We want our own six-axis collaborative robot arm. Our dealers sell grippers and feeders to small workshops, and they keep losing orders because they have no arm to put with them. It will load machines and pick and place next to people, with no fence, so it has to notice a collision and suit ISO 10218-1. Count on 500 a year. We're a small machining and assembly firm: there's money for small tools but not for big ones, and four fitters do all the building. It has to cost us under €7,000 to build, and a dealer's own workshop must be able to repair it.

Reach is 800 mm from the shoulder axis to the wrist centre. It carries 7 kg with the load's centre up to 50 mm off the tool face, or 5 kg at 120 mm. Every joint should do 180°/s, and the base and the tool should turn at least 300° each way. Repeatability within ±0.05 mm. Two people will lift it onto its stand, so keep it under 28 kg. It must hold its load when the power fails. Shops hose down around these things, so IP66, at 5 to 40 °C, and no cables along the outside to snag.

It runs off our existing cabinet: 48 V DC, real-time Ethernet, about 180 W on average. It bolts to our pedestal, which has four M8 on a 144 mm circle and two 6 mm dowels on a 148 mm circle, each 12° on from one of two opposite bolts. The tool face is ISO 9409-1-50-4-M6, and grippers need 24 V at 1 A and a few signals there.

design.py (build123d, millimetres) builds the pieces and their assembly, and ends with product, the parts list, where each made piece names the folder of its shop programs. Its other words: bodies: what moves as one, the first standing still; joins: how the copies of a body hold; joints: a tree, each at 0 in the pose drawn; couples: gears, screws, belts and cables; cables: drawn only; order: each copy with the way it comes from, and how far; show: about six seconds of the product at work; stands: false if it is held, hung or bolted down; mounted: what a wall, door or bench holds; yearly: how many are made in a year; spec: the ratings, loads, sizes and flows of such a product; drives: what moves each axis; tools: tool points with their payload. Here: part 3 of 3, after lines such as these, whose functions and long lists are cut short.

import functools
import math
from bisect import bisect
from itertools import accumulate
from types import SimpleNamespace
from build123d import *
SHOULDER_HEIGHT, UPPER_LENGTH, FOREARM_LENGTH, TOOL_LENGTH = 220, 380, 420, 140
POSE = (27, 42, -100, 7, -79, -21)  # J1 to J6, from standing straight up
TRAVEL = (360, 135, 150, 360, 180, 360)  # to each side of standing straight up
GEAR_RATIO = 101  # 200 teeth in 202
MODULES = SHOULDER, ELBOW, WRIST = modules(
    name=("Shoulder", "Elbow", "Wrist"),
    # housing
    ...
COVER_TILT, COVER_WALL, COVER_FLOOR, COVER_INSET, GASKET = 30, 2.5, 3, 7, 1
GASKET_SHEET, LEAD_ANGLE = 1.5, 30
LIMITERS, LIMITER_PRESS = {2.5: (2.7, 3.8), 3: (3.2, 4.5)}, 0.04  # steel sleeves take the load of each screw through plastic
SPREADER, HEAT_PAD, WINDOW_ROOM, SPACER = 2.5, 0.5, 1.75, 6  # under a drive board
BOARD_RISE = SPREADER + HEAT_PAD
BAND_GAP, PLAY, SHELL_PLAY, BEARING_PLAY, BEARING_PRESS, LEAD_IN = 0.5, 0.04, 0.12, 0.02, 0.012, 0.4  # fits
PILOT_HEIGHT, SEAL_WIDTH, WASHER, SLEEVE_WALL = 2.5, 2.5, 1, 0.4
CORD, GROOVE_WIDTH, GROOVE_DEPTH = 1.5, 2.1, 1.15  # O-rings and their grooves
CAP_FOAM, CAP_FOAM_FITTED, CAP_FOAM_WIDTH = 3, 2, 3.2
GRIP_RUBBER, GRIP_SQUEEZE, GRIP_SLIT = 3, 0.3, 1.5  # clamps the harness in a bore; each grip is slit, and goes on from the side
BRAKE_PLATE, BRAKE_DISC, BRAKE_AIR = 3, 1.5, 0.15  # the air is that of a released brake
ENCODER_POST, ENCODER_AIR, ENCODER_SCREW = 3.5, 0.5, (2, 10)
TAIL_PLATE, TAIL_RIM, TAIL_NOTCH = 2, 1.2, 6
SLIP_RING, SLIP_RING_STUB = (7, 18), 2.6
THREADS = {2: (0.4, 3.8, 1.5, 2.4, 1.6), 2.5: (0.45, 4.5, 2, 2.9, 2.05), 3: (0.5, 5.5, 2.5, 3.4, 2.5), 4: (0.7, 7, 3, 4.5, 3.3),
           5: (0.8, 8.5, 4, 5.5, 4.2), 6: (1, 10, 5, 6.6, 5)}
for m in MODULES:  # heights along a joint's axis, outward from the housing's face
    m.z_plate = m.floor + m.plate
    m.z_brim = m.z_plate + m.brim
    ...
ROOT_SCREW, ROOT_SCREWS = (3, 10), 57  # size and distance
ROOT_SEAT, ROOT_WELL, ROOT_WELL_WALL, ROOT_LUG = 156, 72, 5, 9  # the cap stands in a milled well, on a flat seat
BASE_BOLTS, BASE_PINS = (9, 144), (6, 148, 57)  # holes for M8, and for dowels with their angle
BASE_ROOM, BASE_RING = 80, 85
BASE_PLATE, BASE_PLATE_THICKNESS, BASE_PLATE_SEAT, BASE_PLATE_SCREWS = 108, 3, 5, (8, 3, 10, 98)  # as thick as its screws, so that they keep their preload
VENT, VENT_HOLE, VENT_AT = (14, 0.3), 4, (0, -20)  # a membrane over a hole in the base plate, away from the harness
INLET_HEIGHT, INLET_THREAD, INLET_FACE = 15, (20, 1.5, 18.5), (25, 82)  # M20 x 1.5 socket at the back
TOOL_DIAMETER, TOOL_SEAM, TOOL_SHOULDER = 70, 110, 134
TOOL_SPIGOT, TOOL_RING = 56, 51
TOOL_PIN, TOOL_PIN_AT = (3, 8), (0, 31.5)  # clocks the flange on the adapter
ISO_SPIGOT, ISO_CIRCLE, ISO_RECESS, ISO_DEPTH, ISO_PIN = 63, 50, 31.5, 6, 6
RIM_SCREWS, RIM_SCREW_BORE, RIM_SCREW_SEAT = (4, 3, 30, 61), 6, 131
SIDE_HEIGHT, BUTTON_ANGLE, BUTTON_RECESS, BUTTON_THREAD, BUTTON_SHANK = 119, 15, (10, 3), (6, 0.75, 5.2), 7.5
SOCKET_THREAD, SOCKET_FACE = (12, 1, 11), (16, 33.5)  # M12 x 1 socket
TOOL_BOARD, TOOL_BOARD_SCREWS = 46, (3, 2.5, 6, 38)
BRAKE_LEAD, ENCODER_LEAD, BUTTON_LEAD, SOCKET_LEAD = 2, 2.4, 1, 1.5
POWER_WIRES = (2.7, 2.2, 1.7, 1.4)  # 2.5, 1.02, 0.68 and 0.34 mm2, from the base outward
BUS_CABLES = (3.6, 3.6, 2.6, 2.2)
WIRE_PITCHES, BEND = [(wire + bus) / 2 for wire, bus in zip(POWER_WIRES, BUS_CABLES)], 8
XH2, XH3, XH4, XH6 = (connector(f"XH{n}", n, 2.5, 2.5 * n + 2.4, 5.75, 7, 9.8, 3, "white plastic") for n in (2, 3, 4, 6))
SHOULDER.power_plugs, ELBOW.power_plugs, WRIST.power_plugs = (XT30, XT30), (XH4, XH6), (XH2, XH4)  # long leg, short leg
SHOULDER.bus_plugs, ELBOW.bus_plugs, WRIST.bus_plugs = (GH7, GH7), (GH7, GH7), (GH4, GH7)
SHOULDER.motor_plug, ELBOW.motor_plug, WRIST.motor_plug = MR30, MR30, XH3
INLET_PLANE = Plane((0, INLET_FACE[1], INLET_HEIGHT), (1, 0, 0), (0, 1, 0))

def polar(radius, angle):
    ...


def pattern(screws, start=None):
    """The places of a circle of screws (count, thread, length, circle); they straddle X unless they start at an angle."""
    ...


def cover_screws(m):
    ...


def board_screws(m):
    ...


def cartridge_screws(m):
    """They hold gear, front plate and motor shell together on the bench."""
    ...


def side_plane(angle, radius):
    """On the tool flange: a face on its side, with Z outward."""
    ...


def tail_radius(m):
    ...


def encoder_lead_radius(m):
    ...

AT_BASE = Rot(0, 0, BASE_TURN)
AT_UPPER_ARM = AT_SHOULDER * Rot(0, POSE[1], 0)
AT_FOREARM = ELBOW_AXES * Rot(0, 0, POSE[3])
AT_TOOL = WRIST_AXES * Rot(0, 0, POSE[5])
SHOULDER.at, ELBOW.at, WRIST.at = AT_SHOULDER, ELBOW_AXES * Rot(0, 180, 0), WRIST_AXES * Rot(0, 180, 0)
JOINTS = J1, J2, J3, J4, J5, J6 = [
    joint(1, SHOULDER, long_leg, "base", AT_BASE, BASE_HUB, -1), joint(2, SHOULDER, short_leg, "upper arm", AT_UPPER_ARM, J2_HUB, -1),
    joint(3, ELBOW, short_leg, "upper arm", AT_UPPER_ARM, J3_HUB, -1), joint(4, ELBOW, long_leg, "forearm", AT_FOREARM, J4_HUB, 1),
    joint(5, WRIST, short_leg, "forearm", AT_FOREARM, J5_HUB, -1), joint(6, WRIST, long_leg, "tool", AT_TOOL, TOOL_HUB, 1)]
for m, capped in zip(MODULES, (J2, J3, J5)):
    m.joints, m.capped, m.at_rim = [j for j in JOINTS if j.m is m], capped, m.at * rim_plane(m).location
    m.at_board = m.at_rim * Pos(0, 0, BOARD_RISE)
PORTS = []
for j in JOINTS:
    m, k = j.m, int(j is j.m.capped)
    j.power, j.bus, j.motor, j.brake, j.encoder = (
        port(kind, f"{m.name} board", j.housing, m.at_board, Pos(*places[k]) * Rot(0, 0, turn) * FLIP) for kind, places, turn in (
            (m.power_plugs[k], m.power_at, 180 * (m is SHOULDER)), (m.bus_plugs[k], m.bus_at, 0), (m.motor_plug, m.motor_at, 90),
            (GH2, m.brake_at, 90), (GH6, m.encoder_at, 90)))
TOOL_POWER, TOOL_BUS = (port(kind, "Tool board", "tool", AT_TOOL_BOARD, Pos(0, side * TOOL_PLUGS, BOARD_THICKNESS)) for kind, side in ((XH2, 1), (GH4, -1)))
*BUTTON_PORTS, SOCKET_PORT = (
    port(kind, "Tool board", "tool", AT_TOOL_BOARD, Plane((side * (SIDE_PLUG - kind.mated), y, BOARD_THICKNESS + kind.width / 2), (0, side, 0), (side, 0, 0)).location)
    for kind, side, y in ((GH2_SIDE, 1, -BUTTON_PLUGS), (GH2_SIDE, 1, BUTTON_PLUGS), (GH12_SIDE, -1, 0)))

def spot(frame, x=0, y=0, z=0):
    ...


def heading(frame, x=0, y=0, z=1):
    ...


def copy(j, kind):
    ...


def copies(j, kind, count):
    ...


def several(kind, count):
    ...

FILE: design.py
def made(name, material, finish):
    return {name: {"folder": name.lower().replace(" ", "_").replace("-", "_"), "material": material, "finish": finish}}


def cap_screw(screws):
    """Class 12.9, set with threadlocker."""
    return {"bought": f"ISO4762 M{screws[1]}x{screws[2]}", "finish": "blackened steel"}


def outer_screw(screws):
    """A2-70, set dry: threadlocker would craze the mouldings."""
    return {**cap_screw(screws), "material": "stainless steel 304"}


def o_ring(bore, cord=CORD):
    return {"bought": f"ORING {bore:g}x{cord}", "finish": "black rubber"}


def diamond_pin(diameter, length):
    return {"bought": f"diamond locating pin {diameter} m6 x {length}, head {diameter - PLAY:g}, hardened", "material": "steel", "finish": "steel"}


def limiter(size, gasket):
    return {"bought": f"slotted compression limiter for M{size}, {LIMITERS[size][1]} x {gasket + COVER_FLOOR}", "material": "stainless steel 304", "finish": "stainless steel"}


def thread(male, size, pitch, z0, z1, x=0, y=0):
    return {"male": male, "d": size, "pitch": pitch, "from": [x, y, z0], "to": [x, y, z1]}


WHITE, BLACK, BRIGHT, SATIN = "#f4f5f5 paint", "#151515 plastic", "aluminium", "#b9bab2 anodised aluminium"


def module_pieces(m):
    # The reducers are a gear maker's slim series for this arm: the teeth of the usual sizes, in narrower bearing rings, to suit the barrels
    gear = f"strain wave reducer size {m.gear_size}, {GEAR_RATIO}:1, hat type, with crossed roller bearing"
    motor = f"frameless brushless motor {m.stator[0]} x {m.stack}, 48 V, {m.motor_torque} N m"
    brake = f"spring-applied electromagnetic brake {m.brake[0]}, 48 V, {m.brake_torque} N m"
    encoder = f"dual absolute magnetic encoder {m.encoder_ring}, 17 and 19 bit, with non-volatile turn counter, 3.3 V"
    # The shaft's bearings have C3 clearance, because the press fit and the warm shaft take up the normal one
    bearing, tube_bearing = ({"bought": "ball bearing {}-{seals}, {} x {} x {}".format(*sizes, seals=seals), "material": "steel", "finish": "steel"}
                             for sizes, seals in ((m.bearing, "2Z/C3"), (m.tube_bearing, "2RS")))
    lip_seal = lambda sizes: {"bought": "radial shaft seal {} x {} x {}".format(*sizes), "material": "rubber FKM", "finish": "brown rubber"}
    part = lambda unit, grams, finish="steel", **more: {"bought": unit, "material": "steel", "finish": finish, "grams": grams, **more}
    roller_size, (link_size, link_length) = m.flange_screws[1], m.link_screws[1:3]
    pieces = {
        "cover screw": outer_screw(cover_screws(m)), "board screw": cap_screw(board_screws(m)), "brake screw": cap_screw(m.brake_screws),
        "encoder screw": cap_screw((3, *ENCODER_SCREW)), "gear screw": cap_screw(m.gear_screws), "flange screw": cap_screw(m.flange_screws),
        "cartridge screw": cap_screw(cartridge_screws(m)), "cover limiter": limiter(m.cover_screw, GASKET), "face O-ring": o_ring(m.face_ring),
        "link screw": {"bought": f"socket head screw M{link_size}x{link_length}, class 12.9, with captive conical washer", "material": "steel", "finish": "blackened steel",
                       "threads": [thread(True, link_size, THREADS[link_size][0], 0, m.link_washer[1] - link_length)]},
        "shell dowel": {"bought": "ISO2338 {}x{}".format(*m.shell_pin)}, "link dowel": diamond_pin(*m.link_pin),
        "stator": part(motor, m.motor_grams[0], "copper"), "rotor": part(motor, m.motor_grams[1], "nickel"),
        "wave washer": {"bought": "wave spring washer {:g} x {:g}".format(*m.washer), "material": "spring steel", "finish": "blackened steel"},
        "bearing inner": bearing, "bearing outer": bearing, "tube bearing inner": tube_bearing, "tube bearing outer": tube_bearing,
        "shaft seal": lip_seal(m.shaft_seal), "nose seal": lip_seal(m.nose_seal),
        "cable sleeve": {"bought": f"flanged nylon sleeve {m.tube[1]} x {SLEEVE_WALL}, cut to length", "material": "PA6", "finish": "white plastic"},
        "brake": part(brake, m.brake_grams[0], "zinc steel",
                      threads=[thread(False, ENCODER_SCREW[0], THREADS[ENCODER_SCREW[0]][0], m.z_brake, m.z_brake + BRAKE_PLATE, *at) for at in pattern(m.brake_screws, 0)]),
        "brake disc": part(brake, m.brake_grams[1], "blackened steel"),
        "motor encoder ring": {"bought": f"magnetic encoder ring {m.encoder_ring}", "material": "steel", "finish": "blackened steel"},
        "output encoder ring": {"bought": f"magnetic encoder ring {m.flats + 2}", "material": "steel", "finish": "blackened steel"},
        "encoder head": {"bought": encoder, "material": "FR4", "finish": "green plastic"},
        "flexspline": part(gear, m.gear_grams[0]), "circular spline": part(gear, m.gear_grams[1], "blackened steel"), "wave generator": part(gear, m.gear_grams[2]),
        "roller outer ring": part(gear, m.gear_grams[3]),
        "roller inner ring": part(gear, m.gear_grams[4],
                                  threads=[thread(False, roller_size, THREADS[roller_size][0], m.z_ring + 0.5, m.z_brim + 0.5, *at) for at in pattern(m.flange_screws)]),
    }
    pieces = {f"{m.name} {kind}": what for kind, what in pieces.items()}
    for kind, material, finish in (("housing", "aluminium A356", WHITE), ("cover gasket", "foam", "black rubber"), ("cover", "PC-ABS", BLACK), ("cap", "PC-ABS", BLACK),
                                   ("cap gasket", "foam", "black rubber"), ("harness grip", "foam", "black rubber"),
                                   ("board", "FR4", "green plastic"), ("motor shell", "aluminium 6061-T6", BRIGHT), ("rotor shaft", "alloy steel 42CrMo4", "steel"),
                                   ("front plate", "steel C45", "blackened steel"), ("output flange", "steel C45", "blackened steel"),
                                   ("guard tube", "stainless steel 304", "stainless steel"), ("tail plate", "aluminium 6061-T6", BRIGHT),
                                   ("tail grip", "rubber NBR", "black rubber"), ("V-ring", "rubber NBR", "black rubber")):
        pieces.update(made(f"{m.name} {kind}", material, finish))
    if m is not WRIST:
        pieces.update({**made(f"{m.name} heat spreader", "aluminium 1050-H14", BRIGHT), **made(f"{m.name} heat pad", "silicone", "grey rubber")})
    return pieces


slip_ring = {"bought": "capsule slip ring {} x {}, 6 circuits, 48 V 1 A and 100BASE-TX".format(*SLIP_RING), "material": "PA6", "finish": BLACK}
# The foundry treats the castings to T6 before they are machined; only the alloy is named
pieces = {
    **made("Base", "aluminium A356", WHITE), **made("Base plate", "stainless steel 304", "stainless steel"), "Base O-ring": o_ring(BASE_RING),
    **made("Upper arm", "aluminium A356", WHITE), **made("Forearm", "aluminium A356", WHITE), **made("Root cap", "PC-ABS", "#2a2a2a plastic"),
    **made("Tool adapter", "aluminium 6061-T6", SATIN), **made("Tool flange", "aluminium 6061-T6", SATIN), **made("Tool board", "FR4", "green plastic"),
    "Vent membrane": {"bought": f"self-adhesive vent membrane {VENT[0]} x {VENT[1]}, ePTFE film on a polyester backing, IP67", "material": "PET", "finish": "white plastic"},
    "Base plate screw": {"bought": f"ISO7380 M{BASE_PLATE_SCREWS[1]}x{BASE_PLATE_SCREWS[2]}", "material": "stainless steel 304", "finish": "stainless steel"},
    "Root cap screw": outer_screw((2, *ROOT_SCREW)), "Root cap limiter": limiter(ROOT_SCREW[0], CAP_FOAM_FITTED), "Tool dowel": diamond_pin(*TOOL_PIN),
    "Rim screw": {**outer_screw(RIM_SCREWS), "finish": "stainless steel"}, "Tool board screw": cap_screw(TOOL_BOARD_SCREWS), "Tool O-ring": o_ring(TOOL_RING),
    **made("Root seal", "foam", "black rubber"), **made("Base grip", "rubber NBR", "black rubber"), "Slip ring": slip_ring, "Slip ring stub": slip_ring,
    "Wrist board spacer": {"bought": f"round spacer {SPACER} x {BOARD_RISE:g} for M{WRIST.cover_screw}", "material": "brass", "finish": "nickel"},
    "Inlet socket": {"bought": "hybrid circular socket M20, 48 V 25 A, earth, two auxiliary contacts and Ethernet, IP67", "material": "brass", "finish": "nickel", "grams": 48,
                     "threads": [thread(True, *INLET_THREAD[:2], 0, -9)]},
    "Button": {"bought": "sealed push button switch M6, 24 V 0.1 A, IP67", "material": "stainless steel", "finish": "stainless steel", "grams": 3,
               "threads": [thread(True, *BUTTON_THREAD[:2], 0, -BUTTON_SHANK)]},
    "Tool socket": {"bought": "M12 socket, 12 poles, 24 V 1.5 A, IP67", "material": "brass", "finish": "nickel", "grams": 14,
                    "threads": [thread(True, *SOCKET_THREAD[:2], 0, -10), thread(True, *SOCKET_THREAD[:2], 10, 3)]},
    "Dust cap": {"bought": "M12 protective screw cap", "material": "PA6", "finish": BLACK, "threads": [thread(False, *SOCKET_THREAD[:2], 5, 10)]},
    **module_pieces(SHOULDER), **module_pieces(ELBOW), **module_pieces(WRIST),
    **{f"{p.kind.name} {half}": {"bought": f"{p.kind.name} connector {half}, {p.kind.poles} poles, {p.kind.amps} A", "material": "PA6", "finish": p.kind.finish}
       for p in PORTS for half in ("socket", "plug")},
}


def under_board(m):
    """What lies between a drive board and its ledge, from the ledge up."""
    return several("Wrist board spacer", 4) if m is WRIST else [f"{m.name} heat spreader-1", f"{m.name} heat pad-1"]


bodies = {
    "base": ["Base-1", "Base O-ring-1", "Base plate-1", "Vent membrane-1", *several("Base plate screw", BASE_PLATE_SCREWS[0]), "Inlet socket-1", "Base grip-1"],
    "upper arm": ["Upper arm-1"],
    "forearm": ["Forearm-1", "Root seal-1", "Root cap-1", *several("Root cap limiter", 2), *several("Root cap screw", 2)],
    "tool": ["Tool adapter-1", "Tool O-ring-1", "Tool dowel-1", "Tool flange-1", *several("Rim screw", 4), "Tool board-1", *several("Tool board screw", 3), *several("Button", 2),
             "Tool socket-1", "Dust cap-1", "Slip ring-1"],
}
joints, couples, drives = [], [], []
joins = [["Base grip-1", "Base-1", "press"], ["Vent membrane-1", "Base plate-1", "glue"], ["Tool dowel-1", "Tool adapter-1", "press"], ["Slip ring-1", copy(J6, "cable sleeve"), "glue"],
         *([sleeve, "Root cap-1", "press"] for sleeve in several("Root cap limiter", 2))]
for m, link in zip(MODULES, ("Upper arm-1", "Upper arm-1", "Forearm-1")):
    bodies[m.name.lower()] = [f"{m.name} {kind}-1" for kind in ("housing", "cover gasket", "cover", "board")] + several(f"{m.name} cover screw", 4) + several(f"{m.name} board screw", 4)
    bodies[m.name.lower()] += several(f"{m.name} cover limiter", 4) + under_board(m) + ["Slip ring stub-1"] * (m is WRIST)
    bodies[m.capped.link] += [f"{m.name} cap-1", f"{m.name} cap gasket-1", f"{m.name} harness grip-1"]
    joins += [[f"{m.name} cap-1", link, "snap"], [f"{m.name} cap gasket-1", link, "glue"], [f"{m.name} harness grip-1", link, "press"]]
    joins += [[sleeve, f"{m.name} cover-1", "press"] for sleeve in several(f"{m.name} cover limiter", 4)]
for p in PORTS:
    bodies[p.body] += [p.socket, p.plug]
    joins += [[p.socket, f"{p.board}-1", "solder"], [p.plug, p.socket, "press"]]  # a plug is held by its contacts and latch, and pulls out by hand
for j in JOINTS:
    m, inner, outer = j.m, copies(j, "bearing inner", 2), copies(j, "bearing outer", 2)
    bodies[j.housing] += [copy(j, kind) for kind in ("face O-ring", "shell dowel", "motor shell", "stator", "wave washer", "front plate", "shaft seal", "brake", "encoder head",
                                                     "flexspline", "roller outer ring", "V-ring", "tail plate", "tube bearing outer", "tail grip")]
    bodies[j.housing] += outer + copies(j, "brake screw", 3) + copies(j, "encoder screw", 3) + copies(j, "gear screw", m.gear_screws[0]) + copies(j, "cartridge screw", 2)
    bodies[j.link] += [copy(j, kind) for kind in ("circular spline", "roller inner ring", "output flange", "guard tube", "cable sleeve", "output encoder ring", "link dowel",
                                                  "nose seal", "tube bearing inner")]
    bodies[j.link] += copies(j, "flange screw", m.flange_screws[0]) + copies(j, "link screw", m.link_screws[0])
    bodies[j.rotor] = [copy(j, kind) for kind in ("rotor shaft", "rotor", "brake disc", "motor encoder ring", "wave generator")] + inner
    joins += [[copy(j, a), copy(j, b), how] for a, b, how in (
        ("stator", "motor shell", "glue"), ("rotor", "rotor shaft", "glue"), ("wave generator", "rotor shaft", "press"), ("motor encoder ring", "rotor shaft", "press"),
        ("output encoder ring", "guard tube", "press"), ("guard tube", "output flange", "press"), ("nose seal", "output flange", "press"),
        ("tube bearing outer", "tail plate", "press"), ("tail grip", "tail plate", "press"),
        ("shaft seal", "front plate", "press"), ("V-ring", "motor shell", "press"), ("link dowel", "output flange", "press"), ("cable sleeve", "guard tube", "glue"))]
    joins += [[ring, copy(j, "rotor shaft"), "press"] for ring in inner] + [[outer[0], copy(j, "front plate"), "glue"]]
    joins.append([copy(j, "shell dowel"), f"{m.name} housing-1", "press"])  # m6 in a reamed hole, drawn at its nominal size
    carrier, carried = (j.housing, j.link) if j.second else (j.link, j.housing)
    axis, k = heading(j.fixed, 0, 0, j.axis), j.number - 1
    joints += [{"name": j.name, "type": "hinge", "on": carrier, "moves": carried, "at": spot(j.fixed, 0, 0, (m.z_brim + m.z_ring) / 2), "axis": axis,
                "range": [-TRAVEL[k] - POSE[k], TRAVEL[k] - POSE[k]]},
               {"name": j.rotor, "type": "hinge", "on": j.housing, "moves": j.rotor, "at": spot(j.fixed, 0, 0, m.z_front), "axis": axis}]
    couples.append({"follows": j.rotor, "drive": j.name, "ratio": GEAR_RATIO if j.second else -GEAR_RATIO, "unit": True,
                    "between": [copy(j, "wave generator"), copy(j, "circular spline" if j.second else "flexspline")]})
    drives.append({"joint": j.name, "by": [copy(j, "stator"), copy(j, "rotor")], "rated": m.rated, "peak": m.peak, "speed": m.speed, "brake": True})


def put(names, frame=None, side=1, travel=40):
    """A step of the assembly, along a frame's Z."""
    names = [names] if isinstance(names, str) else names
    return {"put": names, "from": heading(frame, 0, 0, side), "travel": travel} if frame else {"put": names}


def drive_steps(j):
    """The cartridge of one joint, built on the bench. Its own two screws shut it before brake and encoders go on.
    The gear's faces toward the front plate and the output flange get a bead of anaerobic flange sealant, which keeps its grease in."""
    m, at, length = j.m, j.fixed, j.m.z_flange - j.m.z_end + 5
    inner, outer = copies(j, "bearing inner", 2), copies(j, "bearing outer", 2)
    one = lambda kinds, side, travel=length: put([copy(j, kind) for kind in kinds.split(", ")], at, side, travel)
    slip_ring_steps = [put(["Slip ring-1", "Slip ring stub-1"], at, -1)] if j is J6 else []
    return {"group": f"{j.name} drive", "steps": [
        put(copy(j, "motor shell")), one("wave washer", 1), one("stator", 1),
        {"group": f"{j.name} shaft", "steps": [put(copy(j, "rotor shaft")), one("rotor", -1), put([inner[0], outer[0]], at, 1, length), put([inner[1], outer[1]], at, -1, length)]},
        put(f"@{j.name} shaft", at, 1, length),
        {"group": f"{j.name} plate", "steps": [put(copy(j, "front plate")), one("shaft seal", -1)]},
        put(f"@{j.name} plate", at, 1, length),
        one("flexspline, wave generator, circular spline, roller outer ring, roller inner ring", 1), put(copies(j, "cartridge screw", 2), at),
        one("brake, brake disc", -1), put(copies(j, "brake screw", 3), at, -1), one("motor encoder ring", -1),
        {"group": f"{j.name} flange", "steps": [put(copy(j, "output flange")), one("nose seal", -1), one("guard tube", -1), one("cable sleeve", 1), one("link dowel", 1), *slip_ring_steps]},
        put(f"@{j.name} flange", at, 1, length), put(copies(j, "flange screw", m.flange_screws[0]), at), one("output encoder ring", -1), one("encoder head", -1),
        {"group": f"{j.name} tail", "steps": [put(copy(j, "tail plate")), one("tube bearing inner, tube bearing outer", 1)]},
        put(f"@{j.name} tail", at, -1), put(copies(j, "encoder screw", 3), at, -1), one("V-ring", 1)]}


def module_steps(m):
    steps = [put(f"{m.name} housing-1")]
    for j in m.joints:
        steps += [put([copy(j, "shell dowel"), copy(j, "face O-ring")], j.fixed), drive_steps(j), put(f"@{j.name} drive", j.fixed, 1, 10 - m.z_end),
                  put(copies(j, "gear screw", m.gear_screws[0]), j.fixed, 1, 50)]
    return {"group": m.name.lower(), "steps": steps}


def link_screws(j):
    return put(copies(j, "link screw", j.m.link_screws[0]), j.output, 1, 70)


def board_steps(board):
    # The plugs end the leads, and go in while the board is held before its opening; here they come with the board
    ports = [p for p in PORTS if p.board == board]
    return {"group": board.lower(), "steps": [put(f"{board}-1"), *(put(copy, p.at, 1, 12) for half in ("socket", "plug") for p in ports for copy in [getattr(p, half)])]}


def moved(name, *moves):
    """A step with several moves (frame, direction in it, length), from the piece's place outward."""
    return {"put": [name], "path": [[round(length * v, 3) for v in heading(frame, *way)] for frame, way, length in moves]}


def tail_grip_step(j):
    """Through the opening under the cover, and round the harness from the side."""
    aside = [] if j is j.m.capped else [(j.m.at, (0, 1, 0), 16)]
    return moved(copy(j, "tail grip"), (j.fixed, (0, 0, -1), GRIP_RUBBER + 0.4), *aside, (j.m.at_rim, (0, 0, 1), 80))


def limiter_steps(moulding, limiters, frame):
    return {"group": moulding.lower(), "steps": [put(f"{moulding}-1"), put(limiters, frame, -1, 10)]}


def closing_steps(m):
    name, under = m.name, [under_board(m)] if m is WRIST else under_board(m)
    return [*map(tail_grip_step, m.joints), *(put(layer, m.at_rim) for layer in under),
            board_steps(f"{name} board"), put(f"@{name.lower()} board", m.at_rim), put(several(f"{name} board screw", 4), m.at_rim), put(f"{name} cover gasket-1", m.at_rim),
            limiter_steps(f"{name} cover", several(f"{name} cover limiter", 4), m.at_rim), put(f"@{name.lower()} cover", m.at_rim), put(several(f"{name} cover screw", 4), m.at_rim, 1, 60),
            moved(f"{name} harness grip-1", (m.capped.output, (-1, 0, 0), 12), (m.capped.output, (0, 0, 1), 30)),
            put(f"{name} cap gasket-1", m.capped.output), put(f"{name} cap-1", m.capped.output)]


at_socket = AT_TOOL * side_plane(180, 0).location
# Each lead is fed through with its contacts crimped or tinned, and gets its plug beyond the bore; the harness goes ahead of each link. These steps are left out
order = [
    put("Base-1"), put("Base grip-1", AT_BASE * INLET_PLANE.location), put("Inlet socket-1", AT_BASE * INLET_PLANE.location),
    module_steps(SHOULDER), put("@shoulder", J1.output, -1, 50), link_screws(J1),
    {"group": "base plate", "steps": [put("Base plate-1"), put("Vent membrane-1", AT_BASE)]},
    put("Base O-ring-1", J1.output), put("@base plate", J1.output), put(several("Base plate screw", BASE_PLATE_SCREWS[0]), J1.output),
    put("Upper arm-1", J2.output, 1, 50), link_screws(J2),
    module_steps(ELBOW), put("@elbow", J3.output, -1, 50), link_screws(J3),
    put("Forearm-1", J4.output, 1, 50), link_screws(J4),
    module_steps(WRIST), put("@wrist", J5.output, -1, 40), link_screws(J5),
    {"group": "tool adapter", "steps": [put("Tool adapter-1"), put("Tool dowel-1", AT_TOOL)]}, put("@tool adapter", AT_TOOL), link_screws(J6), put("Tool O-ring-1", AT_TOOL),
    {"group": "tool head", "steps": [put("Tool flange-1"), put("Tool socket-1", at_socket), put("Dust cap-1", at_socket),
                                     put("Button-1", AT_TOOL * side_plane(BUTTON_ANGLE, 0).location), put("Button-2", AT_TOOL * side_plane(-BUTTON_ANGLE, 0).location),
                                     board_steps("Tool board"), put("@tool board", AT_TOOL, -1), put(several("Tool board screw", 3), AT_TOOL, -1)]},
    put("@tool head", AT_TOOL), put(several("Rim screw", 4), AT_TOOL),
    *closing_steps(SHOULDER), *closing_steps(ELBOW), *closing_steps(WRIST),
    put("Root seal-1", AT_FOREARM, 1, 75), limiter_steps("Root cap", several("Root cap limiter", 2), AT_FOREARM),
    put("@root cap", AT_FOREARM, 1, 75), put(several("Root cap screw", 2), AT_FOREARM),
]


def stop(body, frame, point=(0, 0, 0), way=(0, 0, 1)):
    return [body, spot(frame, *point), heading(frame, *way)]


def back(stops):
    """The same stretch of a cable, run the other way."""
    return [[body, at, [-v for v in way]] for body, at, way in stops[::-1]]


def plug_end(p, x=0):
    """Into the back of a plug."""
    return [stop(p.body, p.at, (x, 0, p.kind.mated), (0, 0, -1))]


def through_joint(j, link_at, side):
    """One of the harness's three strands, from the link's end of a guard tube through the tail grip to its plug. side: 1 and -1 for the power wires, 0 for the bus."""
    m, x, way = j.m, side * WIRE_PITCHES[j.number // 2], 1 if j.m is SHOULDER else -1
    in_link, in_housing = Vector(heading(link_at, 1, 0, 0)), Vector(heading(m.at, way, 0, 0))
    on_axis = lambda body, z, shift: [body, [round(v, 3) for v in (j.fixed * Pos(0, 0, z)).position + shift.normalized() * x], heading(j.fixed, 0, 0, -1)]
    mouth = m.z_web + m.harness_rise - BEND if j is J5 else m.z_flange
    inside = on_axis(j.link, m.z_tube + SLIP_RING[1], in_link) if j is J6 else on_axis(j.link, (m.z_flange + m.z_tube) / 2, in_link + in_housing)
    stops = [on_axis(j.link, mouth, in_link), inside, on_axis(j.housing, m.z_end + GRIP_RUBBER, in_housing)]
    if j is not m.capped:
        turn, radius = math.radians(m.harness_turn), 3 * BUS_CABLES[j.number // 2]
        end = (x * way, radius * (1 - math.cos(turn)), radius * math.sin(turn) - m.long - m.z_end - GRIP_RUBBER)
        stops.append(stop(j.housing, m.at, end, (0, math.sin(turn), math.cos(turn))))
    p = j.power if side else j.bus
    return stops + plug_end(p, side * p.kind.pitch * p.kind.poles / 4)


def link_ways(side):
    """The strand's way through base, upper arm, forearm and tool end; a point is (y, z) with its direction."""
    run = lambda k, body, at, *points: [stop(body, at, (side * WIRE_PITCHES[k], y, z), (0, dy, dz)) for y, z, dy, dz in points]
    (j2, j3, j5), root = (-m.short - m.z_web - m.harness_rise for m in MODULES), ROOT_SEAT - ROOT_WELL_WALL - 3
    return (run(0, "base", AT_BASE, (INLET_FACE[1] - 9, INLET_HEIGHT, -1, 0), (20, INLET_HEIGHT, -1, 0), (0, INLET_HEIGHT + 20, 0, 1)),
            run(1, "upper arm", AT_UPPER_ARM, (j2, 16, 0, 1), (j2, 55, 0, 1), (-103, 190, 0.1, 1), (j3, UPPER_LENGTH - 55, 0, 1), (j3, UPPER_LENGTH - 13, 0, 1)),
            run(2, "forearm", AT_FOREARM, (-10, root, -1, 0), (-37, root, -1, 0), (-51, root + 13, -0.45, 1), (-64, 190, -0.45, 1), (-76, 290, 0, 1),
                (j5, FOREARM_LENGTH - 42, 0, 1), (j5, FOREARM_LENGTH - BEND, 0, 1)),
            plug_end(TOOL_POWER if side else TOOL_BUS, side * XH2.pitch / 2))

def harness(side, colour):
    """Four sections; the last is parted by the slip ring."""
    (base, upper_arm, forearm, tool), wrist, sizes = link_ways(side), back(through_joint(J6, AT_TOOL, side)), POWER_WIRES if side else BUS_CABLES
    sections = [base + through_joint(J1, AT_BASE, side), back(through_joint(J2, AT_UPPER_ARM, side)) + upper_arm + through_joint(J3, AT_UPPER_ARM, side),
                back(through_joint(J4, AT_FOREARM, side)) + forearm + through_joint(J5, AT_FOREARM, side), wrist[:-2], wrist[-2:] + tool]
    return [{"d": d, "finish": f"{colour} plastic", "through": stops} for d, stops in zip((*sizes, sizes[-1]), sections)]


def drive_leads(j):
    m, short, behind = j.m, j is j.m.capped, j.m.z_head - TAIL_PLATE
    tail = lambda radius, angle, z: stop(j.housing, j.fixed, (*polar(radius, angle), z), (0, 0, -1))
    motor, brake, angle = tail_radius(m) + m.motor_lead / 2 + 0.1, tail_radius(m) + BRAKE_LEAD / 2 + 0.1, 165 if short else 180 - 2 * LEAD_ANGLE
    leads = ((m.motor_lead, "orange", j.motor, [tail(m.stator[0] / 2 - 2, 0, m.z_seat - m.winding), tail(motor, 0, m.z_back), tail(motor, 0, m.z_brake)]),
             (BRAKE_LEAD, "blue", j.brake, [tail((m.brake[0] + BRAKE_LEAD) / 2, angle, m.z_back - 3), tail(brake, angle, behind)]),
             (ENCODER_LEAD, "grey", j.encoder, [tail(encoder_lead_radius(m), 180, m.z_head)]))
    return [{"d": d, "finish": f"{colour} plastic", "through": stops + plug_end(p)} for d, colour, p, stops in leads]


def tool_lead(d, angle, radius, y, p, x=0):
    return {"d": d, "finish": "grey plastic", "through": [stop("tool", AT_TOOL * side_plane(angle, radius).location, (1.8, y, 0), (0, 0, -1)), *plug_end(p, x)]}


# Rails. The cabinet sends three 48 V lines through the inlet socket, each with its own fuse, and one return.
#   MOTOR, 15 A (30 A peak), through the cabinet's contactor: only the bridges. A red and a black wire carry it from board to board:
#     2.5 mm2 to the shoulder, 1.02 mm2 to the elbow (9 A, behind a 10 A fuse on the shoulder board), 0.68 mm2 to the wrist (4.5 A, behind 5 A on the elbow board).
#     The last two are 0.34 mm2 wires side by side, one for each contact, drawn as one wire
#   STOP, 1 A, through the cabinet's safety relay: only the six brake coils, and a 12 V, 0.1 A converter on each drive board for its gate drivers.
#   LOGIC, 1 A, always on: a 3.3 V, 0.5 A converter on each board for controller, bus chip and encoders, and the tool board's 24 V, 1 A for the tool socket.
#     The tool board gets it by the last red wire, 0.34 mm2, behind a 1 A fuse on the wrist board and through the slip ring in J6.
#   STOP and LOGIC are two cores of the green cable, beside EtherCAT's two twisted pairs. Nothing on a board joins them to MOTOR, so a turning motor cannot feed them.
#   The green cable's shield is grounded at the base's end of each section, so that no motor current returns through it: on the inlet's shell,
#     and by pole 5 of the outgoing bus socket on the shoulder and elbow boards.
#   The inlet's earth contact is joined to its shell, and so to the base. The links carry only extra-low voltage and have no earth wire.
# Drivers and inputs
#   Each motor: a three-phase bridge on its module's board, by the orange lead; 15 A peak at J1 and J2, 8 A at J3 and J4, 3 A at J5 and J6.
#   Each brake: between STOP and a low-side switch with a diode on the same board, by the blue lead; it closes when the current stops.
#   Each dual encoder: an SPI port of the board's controller, by the grey lead. It keeps its count of turns without power.
#   The two buttons and the M12 socket: inputs and outputs of the tool board, by grey leads.
#   The stop button is on the cabinet and its pendant. It opens MOTOR and STOP: the brakes close and the gates go dead, whatever the firmware does,
#     while encoders and gripper stay powered. To free a person, a key in the cabinet gives STOP back without MOTOR, and the pendant opens one brake at a time.
# Every lead has a service loop of 50 mm, so that its board can be lifted out and unplugged; they are drawn by the shortest way
# The twelve wires of the tool socket are drawn as three bundles
cables = [*harness(1, "red"), *harness(-1, "black"), *harness(0, "green"), *(lead for j in JOINTS for lead in drive_leads(j)),
          *(tool_lead(BUTTON_LEAD, side * BUTTON_ANGLE, TOOL_DIAMETER / 2 - BUTTON_RECESS[1] - BUTTON_SHANK, k, p, -k * p.kind.pitch / 2) for side, p in zip((1, -1), BUTTON_PORTS) for k in (1, -1)),
          *(tool_lead(SOCKET_LEAD, 180, SOCKET_FACE[1] - 10, 3 * k, SOCKET_PORT, -3 * k) for k in (-1, 0, 1))]

product = {
    "name": "Six-axis collaborative robot arm, 800 mm reach",
    "yearly": 500,
    "pieces": pieces,
    "bodies": bodies,
    "joins": joins,
    "joints": joints,
    "couples": couples,
    "drives": drives,
    # 7 kg is the most, with its centre within 50 mm of the flange's face; J5 carries 5 kg at 120 mm.
    "tools": [{"on": "Tool flange-1", "at": spot(AT_TOOL, 0, 0, TOOL_LENGTH), "payload_kg": 7}],
    "cables": cables,
    "order": order,
    "show": [{"move": {"J1": -30, "J2": -65, "J3": 15, "J4": -7, "J5": 7, "J6": 0}, "seconds": 1.2},
             {"move": {"J2": -87, "J3": 20, "J5": 24}, "seconds": 0.8},
             {"move": {"J1": 60, "J2": -40, "J3": 35, "J4": 85, "J5": 20, "J6": 180}, "seconds": 1.3},
             {"move": {"J1": 120, "J2": -87, "J3": 20, "J4": -7, "J5": 24, "J6": 375}, "seconds": 1.3},
             {"move": {"J1": 0, "J2": 0, "J3": 0, "J4": 0, "J5": 0, "J6": 0}, "seconds": 1.9}],
    "stands": False,
    "mounted": ["Base-1"],
    "spec": {"grams": 25000, "volts": 48, "watts": 180, "ip": 66, "mates": [["Tool flange-1", f"PCD {ISO_CIRCLE}"], ["Base-1", f"PCD {BASE_BOLTS[1]}"]]},
}
